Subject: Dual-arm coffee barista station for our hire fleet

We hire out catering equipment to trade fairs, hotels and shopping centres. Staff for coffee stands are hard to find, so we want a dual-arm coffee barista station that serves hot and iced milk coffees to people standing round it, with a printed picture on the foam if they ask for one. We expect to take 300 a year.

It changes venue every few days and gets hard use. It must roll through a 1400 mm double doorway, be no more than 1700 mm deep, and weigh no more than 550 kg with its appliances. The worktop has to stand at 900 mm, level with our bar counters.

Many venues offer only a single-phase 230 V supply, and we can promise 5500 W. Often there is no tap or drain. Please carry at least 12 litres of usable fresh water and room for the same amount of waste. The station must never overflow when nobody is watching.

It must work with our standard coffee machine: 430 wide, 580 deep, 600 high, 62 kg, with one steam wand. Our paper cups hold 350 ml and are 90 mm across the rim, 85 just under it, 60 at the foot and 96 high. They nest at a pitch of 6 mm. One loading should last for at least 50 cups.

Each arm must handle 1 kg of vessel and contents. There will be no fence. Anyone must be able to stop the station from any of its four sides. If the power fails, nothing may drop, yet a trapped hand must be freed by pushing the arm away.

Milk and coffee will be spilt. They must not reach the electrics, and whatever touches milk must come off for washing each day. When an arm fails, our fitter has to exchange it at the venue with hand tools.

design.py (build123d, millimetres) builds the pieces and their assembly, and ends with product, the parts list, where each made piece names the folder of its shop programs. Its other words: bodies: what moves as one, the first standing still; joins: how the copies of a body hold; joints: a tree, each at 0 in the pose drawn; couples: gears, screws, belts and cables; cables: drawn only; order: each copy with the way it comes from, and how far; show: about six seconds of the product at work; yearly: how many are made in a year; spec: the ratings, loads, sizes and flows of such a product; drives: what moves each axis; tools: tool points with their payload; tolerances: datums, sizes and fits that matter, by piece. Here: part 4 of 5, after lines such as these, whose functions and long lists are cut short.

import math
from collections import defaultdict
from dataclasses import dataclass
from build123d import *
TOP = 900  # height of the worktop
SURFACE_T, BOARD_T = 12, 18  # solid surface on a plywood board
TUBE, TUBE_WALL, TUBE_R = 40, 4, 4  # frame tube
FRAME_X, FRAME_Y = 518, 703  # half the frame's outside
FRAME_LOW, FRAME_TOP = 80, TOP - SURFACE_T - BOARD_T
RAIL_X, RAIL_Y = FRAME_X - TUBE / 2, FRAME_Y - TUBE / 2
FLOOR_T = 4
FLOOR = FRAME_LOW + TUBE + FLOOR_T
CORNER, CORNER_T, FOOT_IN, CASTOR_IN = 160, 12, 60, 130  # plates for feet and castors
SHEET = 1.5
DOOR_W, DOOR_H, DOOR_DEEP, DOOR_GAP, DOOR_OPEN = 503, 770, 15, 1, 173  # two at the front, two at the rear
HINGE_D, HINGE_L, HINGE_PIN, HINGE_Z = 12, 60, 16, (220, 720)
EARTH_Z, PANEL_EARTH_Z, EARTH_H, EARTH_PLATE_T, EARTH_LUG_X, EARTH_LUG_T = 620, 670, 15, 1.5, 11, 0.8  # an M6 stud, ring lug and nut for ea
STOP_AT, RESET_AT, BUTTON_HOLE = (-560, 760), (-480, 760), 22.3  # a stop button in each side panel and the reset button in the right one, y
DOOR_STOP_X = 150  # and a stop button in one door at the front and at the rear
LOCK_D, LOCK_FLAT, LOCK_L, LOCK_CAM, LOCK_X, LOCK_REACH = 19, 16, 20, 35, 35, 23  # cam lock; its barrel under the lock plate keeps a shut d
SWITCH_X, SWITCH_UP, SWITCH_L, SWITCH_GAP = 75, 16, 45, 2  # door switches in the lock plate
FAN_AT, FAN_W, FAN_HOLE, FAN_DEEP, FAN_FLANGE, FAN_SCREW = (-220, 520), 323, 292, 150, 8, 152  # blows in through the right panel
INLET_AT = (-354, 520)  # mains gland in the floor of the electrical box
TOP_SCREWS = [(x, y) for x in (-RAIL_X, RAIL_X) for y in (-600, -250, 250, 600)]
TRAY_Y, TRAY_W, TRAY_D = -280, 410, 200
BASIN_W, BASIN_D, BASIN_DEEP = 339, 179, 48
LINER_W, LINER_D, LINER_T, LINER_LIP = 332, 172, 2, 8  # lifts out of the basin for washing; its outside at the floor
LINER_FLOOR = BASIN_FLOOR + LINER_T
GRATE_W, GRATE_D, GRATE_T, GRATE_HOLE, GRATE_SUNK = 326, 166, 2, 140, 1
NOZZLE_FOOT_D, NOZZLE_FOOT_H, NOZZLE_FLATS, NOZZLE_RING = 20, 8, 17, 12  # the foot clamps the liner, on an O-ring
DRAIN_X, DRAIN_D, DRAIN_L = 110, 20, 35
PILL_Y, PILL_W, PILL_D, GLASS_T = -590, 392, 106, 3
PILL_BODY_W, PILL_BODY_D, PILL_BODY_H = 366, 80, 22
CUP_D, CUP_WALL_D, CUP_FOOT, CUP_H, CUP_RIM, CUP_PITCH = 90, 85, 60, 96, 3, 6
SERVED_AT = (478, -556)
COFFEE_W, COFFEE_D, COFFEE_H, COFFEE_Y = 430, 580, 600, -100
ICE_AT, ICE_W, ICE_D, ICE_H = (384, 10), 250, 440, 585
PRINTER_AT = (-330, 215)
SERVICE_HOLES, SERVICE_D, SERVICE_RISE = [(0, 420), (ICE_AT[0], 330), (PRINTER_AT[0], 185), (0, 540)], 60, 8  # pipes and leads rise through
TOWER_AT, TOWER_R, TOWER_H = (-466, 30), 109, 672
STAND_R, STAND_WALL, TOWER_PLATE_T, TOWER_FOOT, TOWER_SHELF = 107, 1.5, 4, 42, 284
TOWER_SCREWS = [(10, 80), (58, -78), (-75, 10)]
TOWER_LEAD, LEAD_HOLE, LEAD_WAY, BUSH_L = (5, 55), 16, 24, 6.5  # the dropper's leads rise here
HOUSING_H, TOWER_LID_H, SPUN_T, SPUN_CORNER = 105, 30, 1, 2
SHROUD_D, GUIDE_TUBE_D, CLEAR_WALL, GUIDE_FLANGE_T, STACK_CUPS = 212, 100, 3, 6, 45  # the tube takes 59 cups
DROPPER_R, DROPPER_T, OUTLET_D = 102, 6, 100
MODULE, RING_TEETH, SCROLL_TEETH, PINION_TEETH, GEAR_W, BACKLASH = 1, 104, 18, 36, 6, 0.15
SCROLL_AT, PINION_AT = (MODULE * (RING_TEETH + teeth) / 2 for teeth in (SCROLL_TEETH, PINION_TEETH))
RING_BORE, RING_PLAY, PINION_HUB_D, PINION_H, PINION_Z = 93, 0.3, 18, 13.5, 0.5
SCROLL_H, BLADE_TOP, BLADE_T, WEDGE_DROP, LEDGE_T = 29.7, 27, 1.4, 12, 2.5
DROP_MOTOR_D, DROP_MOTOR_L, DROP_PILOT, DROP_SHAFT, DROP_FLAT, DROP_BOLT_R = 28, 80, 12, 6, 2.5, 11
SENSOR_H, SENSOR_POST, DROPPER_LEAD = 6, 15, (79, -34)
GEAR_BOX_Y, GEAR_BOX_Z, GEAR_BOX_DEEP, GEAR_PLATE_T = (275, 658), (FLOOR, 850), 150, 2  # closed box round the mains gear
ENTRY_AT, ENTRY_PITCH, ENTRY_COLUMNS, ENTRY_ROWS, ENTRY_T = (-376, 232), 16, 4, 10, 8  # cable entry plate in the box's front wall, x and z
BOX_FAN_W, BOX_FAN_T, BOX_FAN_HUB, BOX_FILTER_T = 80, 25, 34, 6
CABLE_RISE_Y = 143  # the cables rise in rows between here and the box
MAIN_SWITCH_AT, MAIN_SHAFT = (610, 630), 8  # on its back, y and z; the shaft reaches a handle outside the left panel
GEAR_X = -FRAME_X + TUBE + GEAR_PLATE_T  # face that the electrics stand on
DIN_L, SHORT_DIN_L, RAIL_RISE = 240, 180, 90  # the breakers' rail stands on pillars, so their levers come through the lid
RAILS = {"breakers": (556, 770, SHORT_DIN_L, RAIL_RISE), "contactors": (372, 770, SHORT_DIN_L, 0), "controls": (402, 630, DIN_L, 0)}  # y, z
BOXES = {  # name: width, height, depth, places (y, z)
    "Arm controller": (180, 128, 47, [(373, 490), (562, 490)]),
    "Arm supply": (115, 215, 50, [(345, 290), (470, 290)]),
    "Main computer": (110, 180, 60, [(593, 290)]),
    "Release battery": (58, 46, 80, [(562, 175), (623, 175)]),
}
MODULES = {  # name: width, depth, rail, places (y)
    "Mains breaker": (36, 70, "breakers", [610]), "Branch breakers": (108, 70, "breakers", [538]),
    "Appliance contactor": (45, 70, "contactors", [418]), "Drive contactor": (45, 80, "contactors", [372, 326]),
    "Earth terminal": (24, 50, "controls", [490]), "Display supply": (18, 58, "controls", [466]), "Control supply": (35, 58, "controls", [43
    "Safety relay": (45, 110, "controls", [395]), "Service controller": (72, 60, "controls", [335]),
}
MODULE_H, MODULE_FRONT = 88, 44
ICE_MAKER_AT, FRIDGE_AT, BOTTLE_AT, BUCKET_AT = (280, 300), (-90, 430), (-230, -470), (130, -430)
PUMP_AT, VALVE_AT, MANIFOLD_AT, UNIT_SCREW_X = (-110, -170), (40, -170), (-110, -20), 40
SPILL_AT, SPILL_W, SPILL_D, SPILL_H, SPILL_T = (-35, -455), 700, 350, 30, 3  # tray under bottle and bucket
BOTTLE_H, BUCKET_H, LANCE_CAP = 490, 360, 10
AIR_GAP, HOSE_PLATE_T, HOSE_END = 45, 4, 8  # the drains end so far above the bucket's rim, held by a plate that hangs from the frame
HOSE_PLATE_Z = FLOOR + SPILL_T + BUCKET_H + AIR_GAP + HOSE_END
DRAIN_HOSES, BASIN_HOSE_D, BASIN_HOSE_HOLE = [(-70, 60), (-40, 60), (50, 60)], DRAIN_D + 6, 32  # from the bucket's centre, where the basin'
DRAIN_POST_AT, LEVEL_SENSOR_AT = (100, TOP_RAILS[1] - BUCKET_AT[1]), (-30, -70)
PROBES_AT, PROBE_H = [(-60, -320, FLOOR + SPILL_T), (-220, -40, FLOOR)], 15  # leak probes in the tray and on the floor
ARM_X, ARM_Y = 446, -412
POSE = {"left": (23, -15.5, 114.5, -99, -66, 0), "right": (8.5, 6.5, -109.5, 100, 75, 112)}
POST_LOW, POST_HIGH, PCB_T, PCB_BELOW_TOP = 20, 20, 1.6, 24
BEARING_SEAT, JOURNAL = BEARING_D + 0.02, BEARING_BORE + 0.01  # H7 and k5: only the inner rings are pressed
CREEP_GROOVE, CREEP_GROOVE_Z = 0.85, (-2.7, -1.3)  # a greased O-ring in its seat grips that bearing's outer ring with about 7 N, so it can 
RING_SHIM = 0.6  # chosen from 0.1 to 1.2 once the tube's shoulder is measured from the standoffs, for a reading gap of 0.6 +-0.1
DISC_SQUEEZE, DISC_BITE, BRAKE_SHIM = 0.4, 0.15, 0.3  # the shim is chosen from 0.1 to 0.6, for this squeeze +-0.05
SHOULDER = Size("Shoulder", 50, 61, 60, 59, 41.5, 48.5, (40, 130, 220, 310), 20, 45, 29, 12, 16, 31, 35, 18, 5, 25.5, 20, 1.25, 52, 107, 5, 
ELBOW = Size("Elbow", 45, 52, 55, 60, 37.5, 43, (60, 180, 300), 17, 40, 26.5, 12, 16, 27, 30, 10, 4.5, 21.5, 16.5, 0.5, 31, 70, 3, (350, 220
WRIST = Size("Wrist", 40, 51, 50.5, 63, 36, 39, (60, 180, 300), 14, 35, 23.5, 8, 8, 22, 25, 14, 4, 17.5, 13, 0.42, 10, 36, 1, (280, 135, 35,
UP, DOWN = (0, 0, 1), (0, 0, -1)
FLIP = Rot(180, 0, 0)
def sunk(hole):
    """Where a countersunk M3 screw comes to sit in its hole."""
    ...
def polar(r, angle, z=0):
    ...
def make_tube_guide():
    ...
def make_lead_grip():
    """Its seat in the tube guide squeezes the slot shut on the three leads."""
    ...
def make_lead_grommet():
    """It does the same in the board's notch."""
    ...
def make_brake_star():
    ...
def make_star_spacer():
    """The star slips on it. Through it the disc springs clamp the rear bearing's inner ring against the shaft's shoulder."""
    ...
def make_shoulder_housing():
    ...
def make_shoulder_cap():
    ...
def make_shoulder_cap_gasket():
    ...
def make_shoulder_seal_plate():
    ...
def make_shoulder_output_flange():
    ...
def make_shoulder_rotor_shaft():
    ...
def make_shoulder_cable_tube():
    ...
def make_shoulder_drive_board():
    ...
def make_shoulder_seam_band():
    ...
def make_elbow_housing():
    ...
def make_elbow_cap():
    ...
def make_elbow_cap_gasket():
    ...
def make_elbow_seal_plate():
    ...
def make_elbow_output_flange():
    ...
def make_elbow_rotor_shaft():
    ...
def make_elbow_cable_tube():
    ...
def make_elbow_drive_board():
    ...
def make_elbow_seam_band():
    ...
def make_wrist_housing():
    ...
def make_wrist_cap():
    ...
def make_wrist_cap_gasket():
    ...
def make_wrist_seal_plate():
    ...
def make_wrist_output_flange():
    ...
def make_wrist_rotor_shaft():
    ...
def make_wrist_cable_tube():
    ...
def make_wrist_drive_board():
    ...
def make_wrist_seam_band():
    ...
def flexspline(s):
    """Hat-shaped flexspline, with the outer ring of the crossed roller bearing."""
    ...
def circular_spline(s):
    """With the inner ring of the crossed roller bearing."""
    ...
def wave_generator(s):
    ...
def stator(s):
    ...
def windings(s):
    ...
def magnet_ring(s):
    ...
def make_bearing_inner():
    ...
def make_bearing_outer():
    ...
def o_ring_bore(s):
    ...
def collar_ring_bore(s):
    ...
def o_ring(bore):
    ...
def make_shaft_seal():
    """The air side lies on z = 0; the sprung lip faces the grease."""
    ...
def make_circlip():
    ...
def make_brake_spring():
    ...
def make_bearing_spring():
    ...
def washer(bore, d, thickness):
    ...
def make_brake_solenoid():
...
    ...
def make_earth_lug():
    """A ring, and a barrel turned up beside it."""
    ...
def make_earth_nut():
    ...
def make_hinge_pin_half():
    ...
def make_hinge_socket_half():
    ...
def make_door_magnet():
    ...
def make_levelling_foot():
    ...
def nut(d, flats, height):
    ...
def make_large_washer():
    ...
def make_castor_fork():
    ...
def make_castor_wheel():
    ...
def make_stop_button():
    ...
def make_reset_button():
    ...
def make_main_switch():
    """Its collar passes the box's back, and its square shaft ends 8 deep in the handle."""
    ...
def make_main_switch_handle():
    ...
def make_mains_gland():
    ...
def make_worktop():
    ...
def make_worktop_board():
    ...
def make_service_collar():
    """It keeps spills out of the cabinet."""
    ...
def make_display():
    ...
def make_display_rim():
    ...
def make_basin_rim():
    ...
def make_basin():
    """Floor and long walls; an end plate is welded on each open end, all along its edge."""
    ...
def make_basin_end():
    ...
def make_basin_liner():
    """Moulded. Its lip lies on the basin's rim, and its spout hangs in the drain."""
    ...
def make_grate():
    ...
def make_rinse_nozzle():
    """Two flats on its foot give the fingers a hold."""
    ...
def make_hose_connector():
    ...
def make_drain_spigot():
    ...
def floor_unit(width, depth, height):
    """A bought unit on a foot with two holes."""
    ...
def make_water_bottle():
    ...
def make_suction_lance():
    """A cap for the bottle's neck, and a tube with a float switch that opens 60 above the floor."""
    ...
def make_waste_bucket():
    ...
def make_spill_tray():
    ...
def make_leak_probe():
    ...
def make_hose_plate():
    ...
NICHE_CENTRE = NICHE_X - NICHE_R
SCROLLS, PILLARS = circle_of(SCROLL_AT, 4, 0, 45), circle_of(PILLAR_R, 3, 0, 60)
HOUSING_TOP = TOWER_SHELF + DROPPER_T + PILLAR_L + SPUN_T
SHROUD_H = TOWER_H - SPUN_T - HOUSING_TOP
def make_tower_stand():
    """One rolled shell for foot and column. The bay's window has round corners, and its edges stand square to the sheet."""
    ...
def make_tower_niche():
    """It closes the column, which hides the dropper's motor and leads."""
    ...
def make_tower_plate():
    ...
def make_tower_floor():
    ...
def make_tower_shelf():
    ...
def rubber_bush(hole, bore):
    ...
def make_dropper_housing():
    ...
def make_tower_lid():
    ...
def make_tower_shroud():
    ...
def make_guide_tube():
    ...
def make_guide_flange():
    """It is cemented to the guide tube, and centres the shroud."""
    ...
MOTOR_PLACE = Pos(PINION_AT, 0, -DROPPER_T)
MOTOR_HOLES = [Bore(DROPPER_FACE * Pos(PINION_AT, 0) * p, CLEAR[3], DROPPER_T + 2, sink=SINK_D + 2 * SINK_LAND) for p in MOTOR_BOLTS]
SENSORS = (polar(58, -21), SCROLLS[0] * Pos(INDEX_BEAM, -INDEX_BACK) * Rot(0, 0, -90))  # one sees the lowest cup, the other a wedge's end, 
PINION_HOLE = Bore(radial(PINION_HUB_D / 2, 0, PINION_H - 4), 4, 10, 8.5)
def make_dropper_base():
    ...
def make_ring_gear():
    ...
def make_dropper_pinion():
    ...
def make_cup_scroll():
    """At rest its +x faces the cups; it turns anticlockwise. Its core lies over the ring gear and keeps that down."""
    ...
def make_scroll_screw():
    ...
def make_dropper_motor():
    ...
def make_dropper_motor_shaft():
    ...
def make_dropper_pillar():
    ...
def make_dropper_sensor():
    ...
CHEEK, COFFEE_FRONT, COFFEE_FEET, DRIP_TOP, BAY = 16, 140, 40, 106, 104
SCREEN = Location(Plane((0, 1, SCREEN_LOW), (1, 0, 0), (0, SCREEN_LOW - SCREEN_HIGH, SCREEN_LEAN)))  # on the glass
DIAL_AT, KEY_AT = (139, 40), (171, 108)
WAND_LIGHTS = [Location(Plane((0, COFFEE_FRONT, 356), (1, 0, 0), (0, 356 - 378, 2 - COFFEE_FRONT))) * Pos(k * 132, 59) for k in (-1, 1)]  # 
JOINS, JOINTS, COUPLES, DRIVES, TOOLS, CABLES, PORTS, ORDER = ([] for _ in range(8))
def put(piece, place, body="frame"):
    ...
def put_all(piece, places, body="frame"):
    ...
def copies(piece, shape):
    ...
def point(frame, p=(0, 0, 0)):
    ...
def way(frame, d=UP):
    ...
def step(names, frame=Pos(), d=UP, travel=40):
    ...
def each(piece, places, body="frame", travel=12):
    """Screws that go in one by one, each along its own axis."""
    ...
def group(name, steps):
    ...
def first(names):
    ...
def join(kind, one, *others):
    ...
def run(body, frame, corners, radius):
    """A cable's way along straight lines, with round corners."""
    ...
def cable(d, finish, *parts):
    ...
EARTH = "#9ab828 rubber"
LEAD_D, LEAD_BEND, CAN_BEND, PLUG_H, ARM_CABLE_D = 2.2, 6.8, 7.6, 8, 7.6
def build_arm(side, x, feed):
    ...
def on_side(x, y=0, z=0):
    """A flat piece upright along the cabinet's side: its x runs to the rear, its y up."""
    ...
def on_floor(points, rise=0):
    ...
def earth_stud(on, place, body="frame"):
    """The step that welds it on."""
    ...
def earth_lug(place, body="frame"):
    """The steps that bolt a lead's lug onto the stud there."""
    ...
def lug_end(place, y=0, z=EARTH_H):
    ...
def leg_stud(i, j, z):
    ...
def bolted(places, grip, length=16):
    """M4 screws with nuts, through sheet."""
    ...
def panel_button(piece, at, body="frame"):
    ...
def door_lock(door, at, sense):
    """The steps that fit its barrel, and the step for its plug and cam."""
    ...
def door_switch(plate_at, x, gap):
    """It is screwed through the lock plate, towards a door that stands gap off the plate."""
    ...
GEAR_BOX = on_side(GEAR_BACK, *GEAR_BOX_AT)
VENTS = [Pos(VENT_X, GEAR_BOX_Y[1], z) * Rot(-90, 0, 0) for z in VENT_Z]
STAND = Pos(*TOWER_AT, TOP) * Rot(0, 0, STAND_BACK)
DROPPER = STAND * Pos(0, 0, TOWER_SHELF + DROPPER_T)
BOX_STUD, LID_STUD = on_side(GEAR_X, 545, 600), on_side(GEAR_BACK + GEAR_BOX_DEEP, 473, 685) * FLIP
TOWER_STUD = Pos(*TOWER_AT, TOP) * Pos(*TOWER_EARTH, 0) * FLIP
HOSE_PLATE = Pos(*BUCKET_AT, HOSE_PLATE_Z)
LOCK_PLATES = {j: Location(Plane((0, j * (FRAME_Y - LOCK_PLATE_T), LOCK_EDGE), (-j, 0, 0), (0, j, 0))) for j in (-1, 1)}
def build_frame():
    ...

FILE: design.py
def build_doors(legs):
    """Each leg carries a door's hinges and its earth stud; a front leg has a second stud, for the side panel."""
    steps = []
    for (i, j), leg in legs.items():
        name = f"{'front' if j < 0 else 'rear'} {'left' if i < 0 else 'right'} door"
        x, y, sheet = i * (FRAME_X - 1 - HINGE_D / 2), j * (FRAME_Y + HINGE_D / 2), j * (FRAME_Y + DOOR_GAP + DOOR_DEEP - SHEET)
        pins = put_all("Hinge pin half", [Pos(x, y, z) * Rot(0, 0, -90 * j) for z in HINGE_Z])
        sockets = put_all("Hinge socket half", [Pos(x, y, z) * Rot(0, 0, 90 + 90 * i) for z in HINGE_Z], name)
        door = put("Stop door" if i == j else "Door", Location(Plane((i * DOOR_X, sheet + j * SHEET, DOOR_MID), (-i, 0, 0), (0, -j, 0))), name)
        outside = lambda across, z: Location(Plane((i * across, sheet + j * SHEET, z), UP, (0, j, 0)))
        barrel, plug = door_lock(name, outside(LOCK_X, LOCK_EDGE - LOCK_REACH), i * j)
        button = panel_button("Stop button", outside(DOOR_STOP_X, STOP_AT[1]), name) if i == j else []
        magnet = put("Door magnet", Pos(i * MAGNET_X, j * FRAME_Y, MAGNET_Z) * Rot(-90 * j, 0, 0))
        on_leg, on_door = leg_stud(i, j, EARTH_Z), Pos(i * 450, sheet, EARTH_Z - 60) * Rot(90 * j, 0, 0)
        join("weld", leg, *pins)
        join("weld", door, *sockets)
        JOINTS.append({"name": name, "type": "hinge", "on": "frame", "moves": name, "at": [x, y, HINGE_Z[0]], "axis": [0, 0, -i * j], "range": [0, DOOR_OPEN], "holds_by": [magnet, door], "lifts_off": True, "after": {f"{name} lock": 90}})
        studs = [on_leg] + [leg_stud(i, j, PANEL_EARTH_Z)] * (j < 0)
        ORDER.extend([step(pins, d=(0, j, 0)), *[earth_stud(leg, stud) for stud in studs]])
        steps += [*(s for stud in studs for s in earth_lug(stud)), step(magnet, d=(0, j, 0), travel=12), *door_switch(LOCK_PLATES[j], -i * j * SWITCH_X, abs(sheet) - FRAME_Y),
                  group(name, [first(door), step(sockets, d=(i, 0, 0)), earth_stud(door, on_door, name), *earth_lug(on_door, name), *button]), {"put": [f"@{name}"], "path": [[0, 0, HINGE_PIN + 0.5], [0, 60 * j, 0]]}, *barrel, plug]
        loop = [lug_end(on_leg), lug_end(on_leg, z=58), (i * 420, j * RAIL_Y, EARTH_Z - 200), (i * 450, j * RAIL_Y, EARTH_Z - 200)]
        cable(3, EARTH, run("frame", Pos(), loop, 10)[:-1], run(name, Pos(), [lug_end(on_door, -60 * j, 35), lug_end(on_door, 0, 35), lug_end(on_door)], 10))
    return steps


def build_feet(corners):
    seats = [[at * Pos(*p, 0) for at in corners.values()] for p in CORNER_SEATS]
    for k, (foot, castor) in enumerate(zip(*seats)):
        stud, lock = put("Levelling foot", Pos(foot.position.X, foot.position.Y, 0)), put("Foot nut", foot * FLIP)
        ORDER.extend([group(f"foot {k + 1}", [first(stud), step(lock, travel=55)]), step(f"@foot {k + 1}", d=DOWN, travel=45),
                      {"put": [put("Foot nut", foot * Pos(0, 0, CORNER_T))], "path": [[0, 0, 28.5], [v * 160 for v in way(foot, (1, 1, 0))], [0, 0, -60]]},
                      step([put("Castor fork", castor), put("Castor wheel", castor)], d=DOWN, travel=20)])


def build_cup_dropper():
    def axle(name, at, **more):
        JOINTS.append({"name": name, "type": "hinge", "on": "frame", "moves": name, "at": point(at), "axis": UP, **more})
        return name

    in_mesh = Rot(0, 0, 180 / PINION_TEETH)
    drive, hub, deck = DROPPER * MOTOR_PLACE, DROPPER * Pos(PINION_AT, 0, PINION_Z) * in_mesh, STAND * Pos(0, 0, HOUSING_TOP)
    base, bush = put("Dropper base", DROPPER * Pos(0, 0, -DROPPER_T)), put("Cable bush", DROPPER * Pos(*DROPPER_LEAD))
    motor, shaft = put("Dropper motor", drive), put("Dropper motor shaft", drive * in_mesh, axle("cup drop", drive))
    pinion, ring = put("Dropper pinion", hub, "cup drop"), put("Ring gear", DROPPER, axle("ring gear", DROPPER))
    join("press", bush, base)
    DRIVES.append({"joint": "cup drop", "by": [motor, shaft], "rated": 0.6, "peak": 1.2, "speed": 180})
    COUPLES.append({"follows": "ring gear", "drive": "cup drop", "ratio": -PINION_TEETH / RING_TEETH, "between": [ring, pinion]})
    steps = [first(base), step(bush, travel=8), step([motor, shaft], d=DOWN), *each("Coupling screw, thread lock", [DROPPER * Pos(0, 0, -DROPPER_T) * sunk(h) for h in MOTOR_HOLES]), step(ring), step(pinion),
             *each("Pinion set screw, thread lock", [hub * PINION_HOLE.place * Pos(0, 0, DROP_FLAT + 6 - PINION_HUB_D / 2)], "cup drop")]
    for k, place in enumerate(SCROLLS, 1):
        scroll = put("Cup scroll", DROPPER * place * Rot(0, 0, 180), axle(f"scroll {k}", DROPPER * place))
        COUPLES.append({"follows": f"scroll {k}", "drive": "ring gear", "ratio": -RING_TEETH / SCROLL_TEETH, "between": [scroll, ring]})
        steps += [step(scroll), *each("Scroll screw, thread lock", [DROPPER * place], travel=45)]
    for place in SENSORS:
        for piece, z in (("Sensor spacer", 0), ("Dropper sensor", SENSOR_POST), ("Sensor screw, thread lock", SENSOR_POST + SENSOR_H)):
            steps += each(piece, [DROPPER * place * Pos(0, 0, z)])
    cover, flange, tube = put("Dropper housing", deck * Pos(0, 0, -SPUN_T) * FLIP), put("Guide flange", deck), put("Guide tube", deck)
    shroud, lid = put("Tower shroud", deck), put("Tower lid", deck * Pos(0, 0, SHROUD_H) * FLIP)  # both lift off, for loading and washing
    stack = put("Cup stack", DROPPER * Pos(0, 0, BLADE_TOP + CUP_RIM - CUP_H))
    join("glue", tube, flange)
    join("rests", shroud, cover)
    join("rests", lid, shroud)
    seats = [deck * p * Pos(0, 0, GUIDE_FLANGE_T) for p in PILLARS]
    ORDER.extend([group("dropper", steps), step("@dropper", travel=DROP_MOTOR_L + 10), *each("Dropper pillar", [DROPPER * p for p in PILLARS], travel=20), step(cover, travel=HOUSING_H + 5),
                  group("cup guide", [first(tube), step(flange, d=DOWN, travel=70)]), step("@cup guide", travel=70), *each("Tower washer", seats), *each("Dropper screw", [p * Pos(0, 0, 1) for p in seats], travel=20),
                  step(stack, travel=TOWER_H), step(shroud, travel=SHROUD_H), step(lid)])


def build_electrics():
    behind = lambda points: [on_side(GEAR_BACK, y, z) * FLIP for y, z in points]
    ORDER.extend([*earth_lug(BOX_STUD), *each("Box fan", VENTS[:1])])
    for vent, fan, length in zip(VENTS, (BOX_FAN_T, 0), (40, 16)):
        face = fan + BOX_FILTER_T
        ORDER.extend([*each("Box filter", [vent * Pos(0, 0, fan)]), *bolted([vent * Pos(x, y, face) for x, y in VENT_SCREWS], face + GEAR_PLATE_T, length)])
    for name, (width, height, depth, places) in BOXES.items():
        ORDER.append(step(put_all(name, [on_side(GEAR_X, y, z) for y, z in places]), GEAR_BOX, UP, GEAR_BOX_DEEP))
    ORDER.append(step(put_all("Panel screw M4x8", behind(GEAR_SCREWS)), d=(-1, 0, 0), travel=12))
    for row, (y, z, length, rise) in RAILS.items():
        rail = put("DIN rail" if length == DIN_L else "Short DIN rail", on_side(GEAR_X + rise, y, z))
        modules = [put(name, on_side(GEAR_X + rise, at, z)) for name, (width, depth, on, places) in MODULES.items() if on == row for at in places]
        join("clamp", rail, *modules)
        if rise:
            ORDER.extend([step(put_all("Rail pillar", [on_side(GEAR_X, *p) for p in DIN_SCREWS[row]]), GEAR_BOX, UP, GEAR_BOX_DEEP), step(put_all("Panel screw M4x8", behind(DIN_SCREWS[row])), d=(-1, 0, 0), travel=12)])
        ORDER.extend([group(row, [first(rail), *[step(module, d=(0, -1, 0), travel=length + 30) for module in modules]]),
                      step(f"@{row}", GEAR_BOX, UP, GEAR_BOX_DEEP), step(put_all("Panel screw M4x8", [on_side(GEAR_X + rise + 1, *p) for p in DIN_SCREWS[row]]), d=(1, 0, 0), travel=15)])
        if not rise:
            ORDER.append(step(put_all("Rail nut", behind(DIN_SCREWS[row])), d=(-1, 0, 0), travel=10))
    inlet, lid_at = Pos(*INLET_AT, FLOOR - FLOOR_T) * FLIP, GEAR_BOX * Pos(0, 0, GEAR_BOX_DEEP + SHEET)
    entry, switch = Pos(ENTRY_AT[0], GEAR_BOX_Y[0], ENTRY_AT[1]) * Rot(90, 0, 0), Location(Plane((GEAR_X, *MAIN_SWITCH_AT), UP, (-1, 0, 0)))
    lid = put("Box lid", lid_at * FLIP)
    ORDER.extend([step(put("Mains gland", inlet), inlet), step(put("Gland nut", Pos(*INLET_AT, FLOOR))),
                  step(put("Cable entry plate", entry), entry), *bolted([entry * Pos(x, y, ENTRY_T) for x, y in ENTRY_SCREWS], ENTRY_T + GEAR_PLATE_T),
                  step(put("Main switch", switch), switch, DOWN, GEAR_BOX_DEEP + TUBE), *each("Stop button nut", [switch * Pos(0, 0, GEAR_PLATE_T)], travel=TUBE),
                  group("lid", [first(lid), earth_stud(lid, LID_STUD), *earth_lug(LID_STUD)]), step("@lid", lid_at), *each("Panel screw M4x8", [lid_at * Pos(*p) for p in LID_SCREWS], travel=30)])


def build_services(hose_plate):
    for name, at, key in (("Water pump", PUMP_AT, "pump"), ("Rinse valve", VALVE_AT, "valve"), ("Water manifold", MANIFOLD_AT, "manifold")):
        ORDER.extend([step(put(name, Pos(*at, FLOOR))), step(put_all("Panel screw M4x8", on_floor(FLOOR_SCREWS[key], 4)), travel=15)])
    for name, at, side in (("Ice maker", ICE_MAKER_AT, 1), ("Milk fridge", FRIDGE_AT, 1), ("Spill tray", SPILL_AT, -1)):
        unit = put(name, Pos(*at, FLOOR) * Rot(0, 0, 90 + 90 * side))  # each faces its door
        join("rests", unit, "Floor plate-1")
        ORDER.append(step(unit, d=(0, side, 0), travel=800))
    top, sensor = HOSE_PLATE * Pos(0, 0, HOSE_PLATE_T), HOSE_PLATE * Pos(*LEVEL_SENSOR_AT)
    bushes = [put("Hose bush", top), *put_all("Cable bush", [top * Pos(*p) for p in DRAIN_HOSES])]
    bottle, bucket = (put(name, Pos(*at, FLOOR + SPILL_T)) for name, at in (("Water bottle", BOTTLE_AT), ("Waste bucket", BUCKET_AT)))
    lance, probes = put("Suction lance", Pos(*BOTTLE_AT, FLOOR + SPILL_T + BOTTLE_H)), put_all("Leak probe", [Pos(*p) for p in PROBES_AT])
    join("press", hose_plate, *bushes)
    for thing, under in ((bottle, "Spill tray-1"), (bucket, "Spill tray-1"), (probes[0], "Spill tray-1"), (probes[1], "Floor plate-1"), (lance, bottle)):
        join("rests", thing, under)
    ORDER.extend([step(bushes, travel=10), *each("Level sensor", [sensor * Pos(0, 0, -HOSE_END) * FLIP], travel=SWITCH_L), *each("Switch nut", [sensor * Pos(0, 0, HOSE_PLATE_T)], travel=SWITCH_L), step(probes),
                  group("bottle", [first(bottle), step(lance, travel=BOTTLE_H)]), *[{"put": [vessel], "path": [[0, 0, SPILL_H], [0, -600, 0]]} for vessel in ("@bottle", bucket)]])


def build_worktop():
    top, board = put("Worktop", Pos(0, 0, TOP - SURFACE_T)), put("Worktop board", Pos(0, 0, FRAME_TOP))
    display = [put(n, Pos(0, PILL_Y, TOP)) for n in ("Display", "Display rim")]
    sump, tower = Pos(0, TRAY_Y, TOP - BASIN_DEEP), Pos(*TOWER_AT, TOP)
    rim, basin, drain = put("Basin rim", Pos(0, TRAY_Y, TOP)), put("Basin", sump), put("Drain spigot", sump * Pos(DRAIN_X, 0, 0))
    seat = Pos(0, TRAY_Y, LINER_FLOOR)
    nozzle, ring, grate = put("Rinse nozzle", seat), put("Nozzle O-ring", seat * Pos(0, 0, 0.375)), put("Grate", Pos(0, TRAY_Y, TOP - GRATE_SUNK) * FLIP)
    liner, connector = put("Basin liner", seat * Pos(0, 0, -LINER_T)), put("Hose connector", sump)
    ends = put_all("Basin end", [sump * on_side(x) for x in (-BASIN_W / 2, BASIN_W / 2 - SHEET)])
    collars = put_all("Service collar", [Pos(x, y, TOP) for x, y in SERVICE_HOLES])
    shell, niche, sole = put("Tower stand", STAND), put("Tower niche", STAND * Pos(NICHE_CENTRE, 0, TOWER_FOOT)), put("Tower plate", tower)
    floor, shelf = (put(piece, STAND * Pos(0, 0, z - TOWER_PLATE_T)) for piece, z in (("Tower floor", TOWER_FOOT), ("Tower shelf", TOWER_SHELF)))
    join("press", bush := put("Cable bush", tower * Pos(*TOWER_LEAD) * FLIP), sole)
    join("glue", top, board, display[0], rim, *collars)  # display, rim, collars and the tower's foot are bedded in silicone, which isn't drawn
    join("weld", basin, rim, drain, connector, *ends)
    join("weld", rim, *ends)
    join("rests", liner, basin)
    join("rests", grate, liner)
    join("weld", shell, sole, floor, shelf, niche)
    join("weld", niche, floor, shelf)
    ORDER.extend([
        group("rinser", [first(rim), step(basin, d=DOWN), step(ends, d=DOWN, travel=60), step(drain, d=DOWN), step(connector, d=DOWN)]),
        group("nozzle", [first(nozzle), step(ring, d=DOWN, travel=15)]),
        group("tower", [first(shell), step(floor, d=DOWN, travel=50), step(niche, travel=TOWER_SHELF), step(shelf), step(sole, d=DOWN),
                        earth_stud(sole, TOWER_STUD), *earth_lug(TOWER_STUD), step(bush, d=DOWN, travel=8)]),
        group("worktop", [first(board), step(top), step(collars), step(display), step("@rinser", travel=90), step("@tower"),
                          *[step(put_all(n, [Pos(x, y, FRAME_TOP - k) * FLIP for x, y in shifted(TOWER_AT, TOWER_SCREWS)]), d=DOWN) for k, n in enumerate(("Tower washer", "Tower screw"))]]),
        step("@worktop", travel=100), step(liner, travel=100), step("@nozzle", travel=100), step(grate, travel=100),
        *[{"put": put_all("Worktop screw", [Pos(x, y, FRAME_TOP - TUBE) * FLIP for x, y in TOP_SCREWS if x * k > 0]), "path": [[0, 0, -60], [k * 100, 0, 0]]} for k in (-1, 1)]])


def build_appliances():
    coffee = Pos(0, COFFEE_Y, TOP)
    trim = [put("Coffee machine display", coffee * SCREEN)] + [put(f"Coffee machine {n}", coffee * at) for k in (-1, 1) for n, at in (
        ("light", Pos(k * (BAY + 3), 0, 0)), ("wand light", WAND_LIGHTS[k > 0]), ("spout light", Pos(0, 102, 351) * Rot(0, 0, 60 * k)), ("dial", SCREEN * Pos(k * DIAL_AT[0], DIAL_AT[1])), ("key", SCREEN * Pos(k * KEY_AT[0], KEY_AT[1])))]
    units = [([put(f"Coffee machine{n}", coffee) for n in (" plinth", "", " screen", " bay", " spout")] + trim, 900),
             ([put(f"Ice dispenser{n}", Pos(*ICE_AT, TOP)) for n in (" tray", "", " head", " screen", " light")], 900),
             ([put(f"Pattern printer{n}", Pos(*PRINTER_AT, TOP)) for n in (" foot", "", " lift")], 900),
             ([put("Served cup", Pos(*SERVED_AT, TOP))], -300)]
    for parts, away in units:
        join("rests", parts[0], "Worktop-1")
        ORDER.append({"put": parts, "path": [[0, 0, 30], [0, away, 0]]})


def build_panels():
    for i, name in ((1, "Right panel"), (-1, "Left panel")):
        outside = lambda y, z: Location(Plane((i * (FRAME_X + SHEET), y, z), (0, i, 0), (i, 0, 0)))
        panel, stud = put(name, on_side(FRAME_X if i > 0 else -FRAME_X - SHEET)), Pos(i * FRAME_X, 50 - RAIL_Y, PANEL_EARTH_Z) * Rot(0, -90 * i, 0)
        if i > 0:
            fan = outside(*FAN_AT)
            fittings = [*each("Filter fan", [fan], travel=FAN_DEEP + 10), *bolted([fan * Pos(x, y, FAN_FLANGE) for x, y in FAN_SCREWS], FAN_FLANGE + SHEET), *panel_button("Reset button", outside(*RESET_AT))]
        else:
            fittings = panel_button("Main switch handle", Location(Plane((-FRAME_X - SHEET, *MAIN_SWITCH_AT), UP, (-1, 0, 0))))
        ORDER.extend([group(name.lower(), [first(panel), earth_stud(panel, stud), *fittings, *earth_lug(stud), *panel_button("Stop button", outside(*STOP_AT))]),
                      {"put": [f"@{name.lower()}"], "path": [[10 * i, 0, 0], [0, 0, -5], [FAN_DEEP * i, 0, 0]]}, step(put_all("Panel screw M4x8", [outside(y, z) for y, z in SIDE_SCREWS]), d=(i, 0, 0), travel=12)])
        on_leg = leg_stud(i, -1, PANEL_EARTH_Z)
        wire(3, EARTH, lug_end(on_leg), lug_end(on_leg, z=33), lug_end(stud, z=33 + TUBE), lug_end(stud))


def wire(d, finish, *corners):
    cable(d, finish, run("frame", Pos(), corners, 3.1 * d))


def out_of_box(d, start, column, row, level, lane=None):
    """The corners of a cable: from a unit's face down to its membrane, out of the box, up or down to level, and across to x = lane.
    Water that runs down it drips off outside."""
    across, up = ENTRY_PITCH * (column - (ENTRY_COLUMNS - 1) / 2), ENTRY_PITCH * (row - (ENTRY_ROWS - 1) / 2)
    x, y, z = ENTRY_AT[0] + across, CABLE_RISE_Y + 10 * (row + 1), ENTRY_AT[1] + up
    PORTS.append((across, up, d + 0.2))
    return [start] * (start[0] != x) + [(x, *start[1:]), (x, start[1], z), (x, y, z), (x, y, level)] + ([] if lane is None else [(lane, y, level)])


def module_face(name, along=0, up=6, copy=0):
    width, depth, rail, places = MODULES[name]
    y, z, length, rise = RAILS[rail]
    return GEAR_X + rise + depth, places[copy] + along, z + up


def terminal(name, along, out, end, copy=0):
    """On a module's top (end 1) or underside (end -1), out from its rail."""
    x, y, z = module_face(name, along, end * MODULE_H / 2, copy)
    return x - MODULES[name][1] + out, y, z


def link(d, finish, start, end, level):
    """From one terminal up or down to level, across, and into the other."""
    wire(d, finish, start, (*start[:2], level), (*end[:2], level), end)


def build_box_wiring():
    """Inside the electrical box."""
    live, stop, low_volts, data = "brown rubber", "yellow rubber", "red rubber", "grey rubber"
    (pc_y, pc_z), pc_x = BOXES["Main computer"][3][0], GEAR_X + BOXES["Main computer"][2]
    (switch_y, switch_z), inlet_x = MAIN_SWITCH_AT, INLET_AT[0]
    wire(13.8, "black rubber", (-300, FRAME_Y + 120, 20), (-300, 600, 20), (*INLET_AT, 20), (*INLET_AT, 175), (inlet_x, 632, 300), (inlet_x, 632, switch_z - 15), (GEAR_X + 65, 632, switch_z - 15))  # 3 x 4 mm2
    for k, colour in ((-1, live), (1, "blue rubber")):  # 6 mm2, as far as the busbar
        link(5.3, colour, (GEAR_X + 36, switch_y + 8 * k, switch_z + 35), terminal("Mains breaker", 8 * k, 26, -1), 695)
        link(5.3, colour, terminal("Mains breaker", 8 * k, 25 + 5 * k, 1), terminal("Branch breakers", 27 + 8 * k, 25 + 5 * k, 1), 832)
    link(5.3, EARTH, (GEAR_X + 20, switch_y - 20, switch_z + 35), terminal("Earth terminal", 6, 20, 1), 695)
    start, end = module_face("Earth terminal", 5, -10), lug_end(BOX_STUD)
    wire(5.3, EARTH, start, (-408, *start[1:]), (-408, *end[1:]), end)
    start, end = terminal("Earth terminal", -6, 28, 1), lug_end(LID_STUD)
    wire(3, EARTH, start, (*start[:2], end[2]), end)

    link(5, live, terminal("Branch breakers", -46, 12, 1), terminal("Appliance contactor", 14, 40, 1), 830)  # 2.5 mm2 behind 20 A; the rest is 1.5 mm2 behind 6 A
    link(3.5, live, terminal("Branch breakers", -40, 26, 1), terminal("Appliance contactor", -4, 30, 1), 837)
    link(3.5, live, terminal("Branch breakers", -28, 40, 1), terminal("Drive contactor", 8, 40, 1), 843)
    link(3.5, live, terminal("Branch breakers", -48, 10, -1), terminal("Display supply", 0, 20, 1), 712)
    link(3.5, live, terminal("Branch breakers", -38, 26, -1), terminal("Control supply", 10, 32, 1), 698)
    start = terminal("Branch breakers", -14, 42, -1)
    wire(6, live, start, (*start[:2], 420), (start[0], pc_y + 12, pc_z + 50), (pc_x, pc_y + 12, pc_z + 50))
    link(3.5, live, terminal("Drive contactor", -12, 20, -1), terminal("Drive contactor", 12, 20, -1, 1), 712)  # the two are in series
    wire(3.5, live, terminal("Drive contactor", -10, 25, -1, 1), terminal("Service controller", -19, 25, 1))
    for k, ((y, z), (box_y, box_z)) in enumerate(zip(BOXES["Arm supply"][3], BOXES["Arm controller"][3])):
        start, end = module_face("Drive contactor", 19 * k - 3, -10, 1), (GEAR_X + 50, y + 42 - 70 * k, z + 80)
        wire(6, live, start, (-376, *start[1:]), (-376, start[1], 540), (-376, *end[1:]), end)
        wire(6, low_volts, (GEAR_X + 25, y + 25, z + 107.5), (GEAR_X + 25, y + 25, box_z - 64))
    for (_, z), (_, box_z), rise, end in zip(BOXES["Release battery"][3], BOXES["Arm controller"][3], (588, 635), (450, 605)):
        wire(3, low_volts, (GEAR_X + 70, rise, z + 23), (GEAR_X + 70, rise, box_z - 20), (GEAR_X + 70, end, box_z - 20), (GEAR_X + 47, end, box_z - 20))

    link(3.5, low_volts, terminal("Control supply", -8, 12, 1), terminal("Safety relay", 5, 12, 1), 686)
    link(3.5, low_volts, terminal("Control supply", 0, 22, 1), terminal("Service controller", 25, 22, 1), 697)
    for k, colour in ((0, low_volts), (1, "black rubber")):  # box fan, plus and minus
        start, end = terminal("Control supply", -5 * k, 28, -1), point(VENTS[0], (4 + 3 * k - BOX_FAN_HUB / 2, 0, 0))
        wire(1.5, colour, start, (*start[:2], 565 - 2 * k), *[(end[0], end[1] - 15, z) for z in (565 - 2 * k, end[2])], end)
    link(4, stop, terminal("Safety relay", -18, 66, 1), terminal("Drive contactor", 10, 45, -1, 1), 700)  # coil and mirror contact, to each contactor
    wire(4, stop, terminal("Safety relay", -9, 40, 1), terminal("Drive contactor", 14, 40, -1))
    wire(4, stop, terminal("Safety relay", 13, 40, 1), terminal("Appliance contactor", -10, 40, -1))
    link(4, stop, terminal("Safety relay", -17, 20, -1), terminal("Service controller", 15, 20, -1), 570)
    (_, box_z), (far_y, _) = BOXES["Arm controller"][3]
    start = terminal("Safety relay", 0, 25, -1)
    wire(4, stop, start, (*start[:2], box_z + 64))
    link(4, stop, terminal("Safety relay", 17, 35, -1), (GEAR_X + 35, far_y - 70, box_z + 64), 570)
    wire(4, data, (GEAR_X + 25, pc_y + 10, pc_z + 90), (GEAR_X + 25, pc_y + 10, box_z - 64))
    link(4, data, (GEAR_X + 38, pc_y - 35, pc_z + 90), (GEAR_X + 38, far_y - 120, box_z - 64), 412)
    start, end = (pc_x, pc_y - 48, pc_z + 60), module_face("Service controller", 26, -12)
    wire(4, data, start, (-392, *start[1:]), (-392, end[1], 520), (-392, *end[1:]), end)


def build_wiring():
    """From the electrical box through the cabinet. Each row is a cable's level, its lane, and its further corners; in cords the diameter comes first."""
    (pc_y, pc_z), pc_x = BOXES["Main computer"][3][0], GEAR_X + BOXES["Main computer"][2]
    tower_earth = lug_end(TOWER_STUD)
    (_, coffee_y), (ice_x, ice_y), (printer_x, printer_y) = SERVICE_HOLES[:3]
    low, base = FLOOR + 9, TOP + SERVICE_RISE + 2
    rise = lambda x, y, a, b: [(x, y, a), (x, y, b)]

    def to_dropper(level, k, x, y, *end):
        """Through the worktop, across the tower's foot, and up inside its column at x, y."""
        bush, foot = point(Pos(*TOWER_AT) * Pos(*TOWER_LEAD) * polar(2.8, 120 * k))[:2], TOP + 16 + 4 * k
        return level, None, *rise(*bush, level, foot), (*point(DROPPER, (x, y, 0))[:2], foot), *end

    def to_sensor(level, k, x, y, *corners):
        z = SENSOR_POST + SENSOR_H / 2
        return to_dropper(level, k + 1, x, y, *[point(DROPPER, (*p, z)) for p in ((x, y), *corners)], point(DROPPER * SENSORS[k], (8, 0, z)))

    lead_x, lead_y = DROPPER_LEAD
    controls = [(low, -180, (-180, PUMP_AT[1] + 40, low), (PUMP_AT[0] - 30, PUMP_AT[1] + 40, low)),  # pump
                (low, -170, (-170, -70, low), (VALVE_AT[0], -70, low), (VALVE_AT[0], VALVE_AT[1] + 30, low)),  # rinse valve
                to_dropper(852, 0, PINION_AT, 0, point(DROPPER * MOTOR_PLACE, (0, 0, -DROP_MOTOR_L))),
                to_sensor(845, 0, lead_x, lead_y - 2), to_sensor(838, 1, lead_x + 2, lead_y + 2, point(SENSORS[1], (20, 0, 0))[:2]),
                (662, -225, (-225, -400, 662), *rise(BOTTLE_AT[0] - 15, BOTTLE_AT[1], 662, FLOOR + SPILL_T + BOTTLE_H + LANCE_CAP)),  # float switch
                (677, -150, (-150, -300, 677), *rise(*shifted(BUCKET_AT, [LEVEL_SENSOR_AT])[0], 677, HOSE_PLATE_Z - HOSE_END + SWITCH_L))]  # waste level
    for row, (level, lane, *end) in enumerate(controls, 3):
        wire(3, "black rubber", *out_of_box(3, module_face("Service controller", 21 - 5 * row), 0, row, level, lane), *end)
    for k, (x, y, z) in enumerate(PROBES_AT):
        level, lane = 335 + 10 * k, -284 + 6 * k
        wire(3, "black rubber", *out_of_box(3, module_face("Service controller", -22 - 8 * k, 16), 1, 8 + k, level, lane), (lane, 180, 180), (lane, y + 30, 180), *rise(x, y, 180, z + PROBE_H))
    data = [(810, -160, (-160, PILL_Y, 810), *rise(0, PILL_Y, 810, TOP - PILL_BODY_H)),  # display
            (735, -50, *rise(-50, 520, 735, 856), *rise(ice_x + 12, ice_y + 19, 856, base)),
            (728, -15, *rise(-15, coffee_y - 8, 728, base)),
            (830, None, *rise(printer_x + 12, printer_y + 10, 830, base))]
    for row, (level, lane, *end) in enumerate(data):
        wire(4, "grey rubber", *out_of_box(4, (pc_x, pc_y - 13 - 8 * row, pc_z - 20), 1, row, level, lane), *end)
    wire(4, "red rubber", *out_of_box(4, module_face("Display supply"), 1, 6, 805, -152), (-152, PILL_Y + 12, 805), *rise(-20, PILL_Y + 12, 805, TOP - PILL_BODY_H))
    cords = [(7, 800, None, *rise(printer_x + 4, printer_y, 800, base)),  # 3 x 1 mm2 behind 6 A
             (7, 700, -170, (-170, -100, 700), *rise(FRAME_X - 70, FAN_AT[0], 700, FAN_AT[1] + 130)),
             (7, 670, -40, *rise(-40, 500, 670, 845), *rise(ice_x, ice_y + 20, 845, base)),
             (7, 685, -30, (-30, 580, 685), (ICE_MAKER_AT[0] - 178.5, 580, 685)),
             (7, 655, -200, *rise(-200, 480, 655, FLOOR + 480)),  # fridge
             (10.5, 715, -15, *rise(-15, coffee_y + 10, 715, base))]  # coffee machine, 3 x 2.5 mm2 behind 20 A
    starts = [terminal("Branch breakers", 46 - 11 * row, 18, -1) for row in range(5)] + [module_face("Appliance contactor", 17)]
    for row, (start, (d, level, lane, *end)) in enumerate(zip(starts, cords)):
        wire(d, "black rubber", *out_of_box(d, start, 2, row, level, lane), *end)
    wire(3, EARTH, *out_of_box(3, module_face("Earth terminal"), 3, 0, 856), (*tower_earth[:2], 856), tower_earth)

def build_stop_circuit():
    """Four stop buttons, four door switches and the reset button."""
    (stop_y, stop_z), stop_x, inner = STOP_AT, FRAME_X + SHEET - 45, FRAME_Y + DOOR_GAP + DOOR_DEEP - SHEET
    switch_y, switch_z = inner - SWITCH_GAP - SWITCH_L, LOCK_EDGE + SWITCH_UP
    start = lambda row, level, lane: out_of_box(4, module_face("Safety relay", 20 - 5 * row), 3, row, level, lane)
    fixed = [(790, -175, (-175, -100, 790), (380, -100, 790), (380, *STOP_AT), (stop_x, *STOP_AT)),
             (stop_z, -180, (-180, *STOP_AT), (-stop_x, *STOP_AT)),
             *[(level, lane, (lane, j * 560, level), (-SWITCH_X, j * 630, switch_z), (-SWITCH_X, j * switch_y, switch_z)) for j, level, lane in ((-1, 750, -190), (1, 780, -SWITCH_X))]]
    for row, (level, lane, *end) in enumerate(fixed, 1):
        wire(4, "yellow rubber", *start(row, level, lane), *end)
    wire(4, "yellow rubber", (stop_x + 12, stop_y + 11, stop_z), (stop_x + 12, RESET_AT[0] - 11, stop_z))
    for j, way_there in ((-1, [*start(6, 770, -185), (-185, -650, 770)]), (1, [*start(7, 800, -305), (-305, 560, 800), (-305, 650, 845)])):
        wire(4, "yellow rubber", *[(k * (SWITCH_X - 6), j * (switch_y + 6), switch_z) for k in (-1, 1)])
        loop = [(j * 340, j * 650, way_there[-1][2]), (j * 340, j * 650, 480), (j * 390, j * 690, 480)]
        on_door = [(j * 400, j * 690, 640), (j * 400, j * 690, stop_z), (j * (DOOR_STOP_X + 11), j * 690, stop_z)]
        cable(4, "yellow rubber", run("frame", Pos(), way_there + loop, 12.4)[:-1], run("front left door" if j < 0 else "rear right door", Pos(), on_door, 12.4))


def build_hoses():
    """Water, milk, ice and waste."""
    level, base, ice_side = FLOOR + 20, TOP + SERVICE_RISE + 2, ICE_MAKER_AT[0] - 178.5
    (x, y), (ice_x, ice_y) = MANIFOLD_AT, SERVICE_HOLES[1]
    wire(8, "white plastic", (*BOTTLE_AT, FLOOR + SPILL_T + BOTTLE_H + LANCE_CAP), (*BOTTLE_AT, 690), (PUMP_AT[0], -268, 690), (PUMP_AT[0], -268, level), (PUMP_AT[0], PUMP_AT[1] - 70, level))
    wire(8, "white plastic", (PUMP_AT[0], PUMP_AT[1] + 70, level), (x, y - 15, level))
    outlets = [[(x - 21, 100, level), (15, 100, 700), (15, 410, 700), (15, 410, base)], [(x - 7, 130, level), (70, 130, 680), (70, 380, 680), (70, 380, 842), (ice_x - 14, ice_y + 15, 842), (ice_x - 14, ice_y + 15, base)],
               [(x + 7, 70, level), (20, 70, 400), (ice_side, 70, 400)], [(x + 21, 35, level), (VALVE_AT[0], 35, level), (VALVE_AT[0], VALVE_AT[1] + 30, level)]]
    for end in outlets:  # coffee machine, ice dispenser, ice maker, rinse valve
        wire(8, "white plastic", (end[0][0], y + 15, level), *end)
    wire(8, "white plastic", (VALVE_AT[0], VALVE_AT[1] - 30, level), (VALVE_AT[0], -245, level), (VALVE_AT[0], -245, 600), (0, TRAY_Y, 700), (0, TRAY_Y, TOP - BASIN_DEEP - 28))
    milk = SERVICE_HOLES[3]
    wire(6, "white plastic", (*milk, FLOOR + 480), (*milk, TOP + 100), (0, COFFEE_Y + COFFEE_D - 2, TOP + 100))  # milk; it unplugs at both ends
    wire(30, "grey plastic", (ice_x, ice_y - 12, FLOOR + 690), (ice_x, ice_y - 12, base))  # the ice maker's auger pushes the ice up this tube
    wire(3, "black rubber", (ice_x - 20, ice_y + 3, FLOOR + 690), (ice_x - 20, ice_y + 3, base))  # the dispenser's level switch stops the ice maker
    mouth = HOSE_PLATE_Z - HOSE_END
    coffee, dispenser, maker = ([(*p, mouth + 55), (*p, mouth)] for p in shifted(BUCKET_AT, DRAIN_HOSES))
    wire(BASIN_HOSE_D, "grey plastic", (DRAIN_X, TRAY_Y, TOP - BASIN_DEEP - DRAIN_L), (DRAIN_X, TRAY_Y, 750), (*BUCKET_AT, mouth + 60), (*BUCKET_AT, mouth))
    wire(12, "grey plastic", (0, 400, base), (0, 400, 660), (30, -100, 620), *coffee)
    wire(12, "grey plastic", (ice_x + 20, ice_y + 5, base), (ice_x + 20, ice_y + 5, 850), (ice_x + 20, 420, 845), (60, 450, 830), (50, 300, 680), (60, -100, 640), *dispenser)
    wire(12, "grey plastic", (200, ICE_MAKER_AT[1] - 326.5, 620), (200, -150, 610), *maker)


LEGS, CORNERS, HOSE_HOLDER = build_frame()
DOOR_STEPS = build_doors(LEGS)
build_feet(CORNERS)
build_electrics()
build_services(HOSE_HOLDER)
ORDER.extend(DOOR_STEPS)
build_worktop()
build_cup_dropper()
for SIDE, X, (BOX_Y, BOX_Z), ROW, LEVEL, LANE in zip(POSE, (-ARM_X, ARM_X), BOXES["Arm controller"][3], (7, 5), (612, 630), (-212, -140)):
    build_arm(SIDE, X, [*out_of_box(ARM_CABLE_D, (GEAR_X + 47, BOX_Y - 40, BOX_Z + 50), 1, ROW, LEVEL, LANE), (LANE, -200, LEVEL)])
build_appliances()
build_panels()
build_box_wiring()
build_wiring()
build_stop_circuit()
build_hoses()

if __name__ == "__main__":
    assembly = Compound(children=[
        *copies("Shoulder housing", make_shoulder_housing()),  # Shoulder housing
        *copies("Shoulder cap", make_shoulder_cap()),  # Shoulder cap
        *copies("Shoulder cap gasket", make_shoulder_cap_gasket()),  # Shoulder cap gasket
        *copies("Shoulder seal plate", make_shoulder_seal_plate()),  # Shoulder seal plate
        *copies("Shoulder output flange", make_shoulder_output_flange()),  # Shoulder output flange
        *copies("Shoulder rotor shaft", make_shoulder_rotor_shaft()),  # Shoulder rotor shaft
        *copies("Shoulder cable tube", make_shoulder_cable_tube()),  # Shoulder cable tube
        *copies("Shoulder drive board", make_shoulder_drive_board()),  # Shoulder drive board
        *copies("Shoulder seam band", make_shoulder_seam_band()),  # Shoulder seam band
        *copies("Shoulder flexspline", flexspline(SHOULDER)),  # Shoulder flexspline
        *copies("Shoulder circular spline", circular_spline(SHOULDER)),  # Shoulder circular spline
        *copies("Shoulder wave generator", wave_generator(SHOULDER)),  # Shoulder wave generator
        *copies("Shoulder stator", stator(SHOULDER)),  # Shoulder stator
        *copies("Shoulder windings", windings(SHOULDER)),  # Shoulder windings
        *copies("Shoulder magnet rotor", magnet_ring(SHOULDER)),  # Shoulder magnet rotor
        *copies("Shoulder O-ring", o_ring(o_ring_bore(SHOULDER))),  # Shoulder O-ring
        *copies("Shoulder output O-ring", o_ring(collar_ring_bore(SHOULDER))),  # Shoulder output O-ring
        *copies("Elbow housing", make_elbow_housing()),  # Elbow housing
        *copies("Elbow cap", make_elbow_cap()),  # Elbow cap
        *copies("Elbow cap gasket", make_elbow_cap_gasket()),  # Elbow cap gasket
        *copies("Elbow seal plate", make_elbow_seal_plate()),  # Elbow seal plate
        *copies("Elbow output flange", make_elbow_output_flange()),  # Elbow output flange
        *copies("Elbow rotor shaft", make_elbow_rotor_shaft()),  # Elbow rotor shaft
        *copies("Elbow cable tube", make_elbow_cable_tube()),  # Elbow cable tube
        *copies("Elbow drive board", make_elbow_drive_board()),  # Elbow drive board
        *copies("Elbow seam band", make_elbow_seam_band()),  # Elbow seam band
        *copies("Elbow flexspline", flexspline(ELBOW)),  # Elbow flexspline
        *copies("Elbow circular spline", circular_spline(ELBOW)),  # Elbow circular spline
        *copies("Elbow wave generator", wave_generator(ELBOW)),  # Elbow wave generator
        *copies("Elbow stator", stator(ELBOW)),  # Elbow stator
        *copies("Elbow windings", windings(ELBOW)),  # Elbow windings
        *copies("Elbow magnet rotor", magnet_ring(ELBOW)),  # Elbow magnet rotor
        *copies("Elbow O-ring", o_ring(o_ring_bore(ELBOW))),  # Elbow O-ring
        *copies("Elbow output O-ring", o_ring(collar_ring_bore(ELBOW))),  # Elbow output O-ring
        *copies("Wrist housing", make_wrist_housing()),  # Wrist housing
        *copies("Wrist cap", make_wrist_cap()),  # Wrist cap
        *copies("Wrist cap gasket", make_wrist_cap_gasket()),  # Wrist cap gasket
        *copies("Wrist seal plate", make_wrist_seal_plate()),  # Wrist seal plate
        *copies("Wrist output flange", make_wrist_output_flange()),  # Wrist output flange
        *copies("Wrist rotor shaft", make_wrist_rotor_shaft()),  # Wrist rotor shaft
        *copies("Wrist cable tube", make_wrist_cable_tube()),  # Wrist cable tube
        *copies("Wrist drive board", make_wrist_drive_board()),  # Wrist drive board
        *copies("Wrist seam band", make_wrist_seam_band()),  # Wrist seam band
        *copies("Wrist flexspline", flexspline(WRIST)),  # Wrist flexspline
        *copies("Wrist circular spline", circular_spline(WRIST)),  # Wrist circular spline
        *copies("Wrist wave generator", wave_generator(WRIST)),  # Wrist wave generator
        *copies("Wrist stator", stator(WRIST)),  # Wrist stator
        *copies("Wrist windings", windings(WRIST)),  # Wrist windings
        *copies("Wrist magnet rotor", magnet_ring(WRIST)),  # Wrist magnet rotor
        *copies("Wrist O-ring", o_ring(o_ring_bore(WRIST))),  # Wrist O-ring
        *copies("Wrist output O-ring", o_ring(collar_ring_bore(WRIST))),  # Wrist output O-ring
        *copies("Tube guide", make_tube_guide()),  # Tube guide
        *copies("Lead grip", make_lead_grip()),  # Lead grip
        *copies("Lead grommet", make_lead_grommet()),  # Lead grommet
        *copies("Shaft seal", make_shaft_seal()),  # Shaft seal
        *copies("Brake star", make_brake_star()),  # Brake star
        *copies("Star spacer", make_star_spacer()),  # Star spacer
        *copies("Brake spring", make_brake_spring()),  # Brake spring
        *copies("Brake shim", washer(17.1, 24, BRAKE_SHIM)),  # Brake shim
        *copies("Rotor bearing inner ring", make_bearing_inner()),  # Rotor bearing inner ring
        *copies("Rotor bearing outer ring", make_bearing_outer()),  # Rotor bearing outer ring
        *copies("Bearing spring", make_bearing_spring()),  # Bearing spring
        *copies("Circlip", make_circlip()),  # Circlip
        *copies("Brake solenoid", make_brake_solenoid()),  # Brake solenoid
        *copies("Brake pin", make_brake_pin()),  # Brake pin
        *copies("Motor encoder ring", make_motor_encoder_ring()),  # Motor encoder ring
        *copies("Output encoder ring", make_output_encoder_ring()),  # Output encoder ring
        *copies("Encoder shim", washer(12.1, 18, RING_SHIM)),  # Encoder shim
        *copies("Encoder reader", make_encoder_reader()),  # Encoder reader
        *copies("Board standoff", standoff(POST_LOW)),  # Board standoff
        *copies("Cap standoff", standoff(POST_HIGH)),  # Cap standoff
        *copies("Reducer screw, thread lock", screw("ISO4762", 3, 25)),  # Reducer screw, thread lock
        *copies("Cap screw M3x12, thread lock", screw("ISO4762", 3, 12)),  # Cap screw M3x12, thread lock
        *copies("Cap screw M3x8, thread lock", screw("ISO4762", 3, 8)),  # Cap screw M3x8, thread lock
        *copies("Cover screw", screw("ISO7380", 3, 8)),  # Cover screw
        *copies("Coupling screw, thread lock", screw("ISO14581", 3, 10)),  # Coupling screw, thread lock
        *copies("Flush cap screw", screw("ISO14581", 3, 8)),  # Flush cap screw
        *copies("Bearing O-ring", o_ring(BEARING_SEAT + CREEP_GROOVE - 1)),  # Bearing O-ring
        *copies("Forearm pin", make_dowel()),  # Forearm pin
        *copies("Base screw, thread lock", screw("ISO4762", 8, 20)),  # Base screw, thread lock
        *copies("Tool screw, thread lock", screw("ISO4762", 4, 16)),  # Tool screw, thread lock
        *copies("Cap screw M4x16", screw("ISO4762", 4, 16)),  # Cap screw M4x16
        *copies("Cap screw M4x40", screw("ISO4762", 4, 40)),  # Cap screw M4x40
        *copies("Panel screw M4x8", screw("ISO7380", 4, 8)),  # Panel screw M4x8
        *copies("Tower screw", screw("ISO7380", 4, 35)),  # Tower screw
        *copies("Sensor screw, thread lock", screw("ISO7380", 3, 10)),  # Sensor screw, thread lock
        *copies("Worktop screw", screw("WOOD", 5, 55)),  # Worktop screw
        *copies("Arm base", make_arm_base()),  # Arm base
        *copies("Base skirt", make_base_skirt()),  # Base skirt
        *copies("Upper arm tube", make_upper_arm_tube()),  # Upper arm tube
        *copies("Elbow bend", make_elbow_bend()),  # Elbow bend
        *copies("Forearm tube", make_forearm_tube()),  # Forearm tube
        *copies("Tool flange", make_tool_flange()),  # Tool flange
        *copies("Tool board", make_tool_board()),  # Tool board
        *copies("Tool clamp", make_tool_clamp()),  # Tool clamp
        *copies("Pitcher clamp", make_pitcher_clamp()),  # Pitcher clamp
        *copies("Cup nose", make_cup_nose()),  # Cup nose
        *copies("Pitcher nose", make_pitcher_nose()),  # Pitcher nose
        *copies("Fork tang", make_fork_tang()),  # Fork tang
        *copies("Cup fork", make_cup_fork()),  # Cup fork
        *copies("Pitcher lug", make_pitcher_lug()),  # Pitcher lug
        *copies("Pitcher pin", make_dowel()),  # Pitcher pin
        *copies("Pitcher stud, thread lock", make_pitcher_stud()),  # Pitcher stud, thread lock
        *copies("Pitcher nut", make_pitcher_nut()),  # Pitcher nut
        *copies("Flange pin", make_dowel()),  # Flange pin
        *copies("Release button", make_release_button()),  # Release button
        *copies("Tool socket", make_tool_socket()),  # Tool socket
        *copies("Arm socket", make_arm_socket()),  # Arm socket
        *copies("Arm plug", make_arm_plug()),  # Arm plug
        *copies("Pitcher", make_pitcher()),  # Pitcher
        *copies("Dark cup", make_cup()),  # Dark cup
        *copies("Served cup", make_cup()),  # Served cup
        *copies("Cup stack", make_cup_stack()),  # Cup stack
        *copies("Leg", make_leg()),  # Leg
        *copies("Low side rail", make_low_side_rail()),  # Low side rail
        *copies("Top side rail", make_top_side_rail()),  # Top side rail
        *copies("Cross rail", make_cross_rail()),  # Cross rail
        *copies("Door rail", make_door_rail()),  # Door rail
        *copies("Arm bearer", make_arm_bearer()),  # Arm bearer
        *copies("Drain post", make_drain_post()),  # Drain post
        *copies("Hose plate", make_hose_plate()),  # Hose plate
        *copies("Arm plate", make_arm_plate()),  # Arm plate
        *copies("Corner plate", make_corner_plate()),  # Corner plate
        *copies("Floor plate", make_floor_plate()),  # Floor plate
        *copies("Electrical panel", make_electrical_panel()),  # Electrical panel
        *copies("Box roof", make_box_roof()),  # Box roof
        *copies("Lid bar", make_lid_bar()),  # Lid bar
        *copies("Box lid", make_box_lid()),  # Box lid
        *copies("Cable entry plate", make_cable_entry_plate()),  # Cable entry plate
        *copies("Box fan", make_box_fan()),  # Box fan
        *copies("Box filter", make_box_filter()),  # Box filter
        *copies("Left panel", make_left_panel()),  # Left panel
        *copies("Right panel", make_right_panel()),  # Right panel
        *copies("Door", make_door()),  # Door
        *copies("Stop door", make_stop_door()),  # Stop door
        *copies("Lock plate", make_lock_plate()),  # Lock plate
        *copies("Lock barrel", make_lock_barrel()),  # Lock barrel
        *copies("Lock plug", make_lock_plug()),  # Lock plug
        *copies("Lock nut", make_lock_nut()),  # Lock nut
        *copies("Door switch", make_door_switch()),  # Door switch
        *copies("Switch nut", nut(12, 17, 4)),  # Switch nut
        *copies("Filter fan", make_filter_fan()),  # Filter fan
        *copies("Hinge pin half", make_hinge_pin_half()),  # Hinge pin half
        *copies("Hinge socket half", make_hinge_socket_half()),  # Hinge socket half
        *copies("Door magnet", make_door_magnet()),  # Door magnet
        *copies("Earth stud", make_earth_stud()),  # Earth stud
        *copies("Earth lug", make_earth_lug()),  # Earth lug
        *copies("Earth nut", make_earth_nut()),  # Earth nut
        *copies("Rail nut", nut(4, 7, 3.2)),  # Rail nut
        *copies("Tower washer", make_large_washer()),  # Tower washer
        *copies("Levelling foot", make_levelling_foot()),  # Levelling foot
        *copies("Foot nut", nut(12, 18, 10.8)),  # Foot nut
        *copies("Castor fork", make_castor_fork()),  # Castor fork
        *copies("Castor wheel", make_castor_wheel()),  # Castor wheel
        *copies("Stop button", make_stop_button()),  # Stop button
        *copies("Stop button nut", nut(22, 28, 6)),  # Stop button nut
        *copies("Reset button", make_reset_button()),  # Reset button
        *copies("Main switch", make_main_switch()),  # Main switch
        *copies("Main switch handle", make_main_switch_handle()),  # Main switch handle
        *copies("Mains gland", make_mains_gland()),  # Mains gland
        *copies("Gland nut", nut(25, 32, 6)),  # Gland nut
        *copies("Worktop", make_worktop()),  # Worktop
        *copies("Worktop board", make_worktop_board()),  # Worktop board
        *copies("Service collar", make_service_collar()),  # Service collar
        *copies("Display", make_display()),  # Display
        *copies("Display rim", make_display_rim()),  # Display rim
        *copies("Basin rim", make_basin_rim()),  # Basin rim
        *copies("Basin", make_basin()),  # Basin
        *copies("Basin end", make_basin_end()),  # Basin end
        *copies("Basin liner", make_basin_liner()),  # Basin liner
        *copies("Grate", make_grate()),  # Grate
        *copies("Drain spigot", make_drain_spigot()),  # Drain spigot
        *copies("Rinse nozzle", make_rinse_nozzle()),  # Rinse nozzle
        *copies("Nozzle O-ring", o_ring(NOZZLE_RING)),  # Nozzle O-ring
        *copies("Hose connector", make_hose_connector()),  # Hose connector
        *copies("Water pump", floor_unit(60, 140, 70)),  # Water pump
        *copies("Rinse valve", floor_unit(40, 60, 80)),  # Rinse valve
        *copies("Water manifold", floor_unit(60, 30, 32)),  # Water manifold
        *copies("Water bottle", make_water_bottle()),  # Water bottle
        *copies("Suction lance", make_suction_lance()),  # Suction lance
        *copies("Waste bucket", make_waste_bucket()),  # Waste bucket
        *copies("Spill tray", make_spill_tray()),  # Spill tray
        *copies("Leak probe", make_leak_probe()),  # Leak probe
        *copies("Level sensor", make_door_switch()),  # Level sensor
        *copies("Hose bush", rubber_bush(BASIN_HOSE_HOLE, BASIN_HOSE_D)),  # Hose bush
        *copies("Tower plate", make_tower_plate()),  # Tower plate
        *copies("Tower stand", make_tower_stand()),  # Tower stand
        *copies("Tower niche", make_tower_niche()),  # Tower niche
        *copies("Tower floor", make_tower_floor()),  # Tower floor
        *copies("Dropper housing", make_dropper_housing()),  # Dropper housing
        *copies("Tower lid", make_tower_lid()),  # Tower lid
        *copies("Tower shroud", make_tower_shroud()),  # Tower shroud
        *copies("Guide tube", make_guide_tube()),  # Guide tube
        *copies("Guide flange", make_guide_flange()),  # Guide flange
        *copies("Dropper base", make_dropper_base()),  # Dropper base
        *copies("Ring gear", make_ring_gear()),  # Ring gear
        *copies("Dropper pinion", make_dropper_pinion()),  # Dropper pinion
        *copies("Cup scroll", make_cup_scroll()),  # Cup scroll
        *copies("Scroll screw, thread lock", make_scroll_screw()),  # Scroll screw, thread lock
        *copies("Dropper motor", make_dropper_motor()),  # Dropper motor
        *copies("Dropper motor shaft", make_dropper_motor_shaft()),  # Dropper motor shaft
        *copies("Pinion set screw, thread lock", screw("ISO4026", 4, 6)),  # Pinion set screw, thread lock
        *copies("Dropper pillar", make_dropper_pillar()),  # Dropper pillar
        *copies("Dropper screw", screw("ISO7380", 4, 16)),  # Dropper screw
        *copies("Dropper sensor", make_dropper_sensor()),  # Dropper sensor
        *copies("Tower shelf", make_tower_shelf()),  # Tower shelf
        *copies("Cable bush", rubber_bush(LEAD_HOLE, 12)),  # Cable bush
        *copies("Sensor spacer", standoff(SENSOR_POST)),  # Sensor spacer
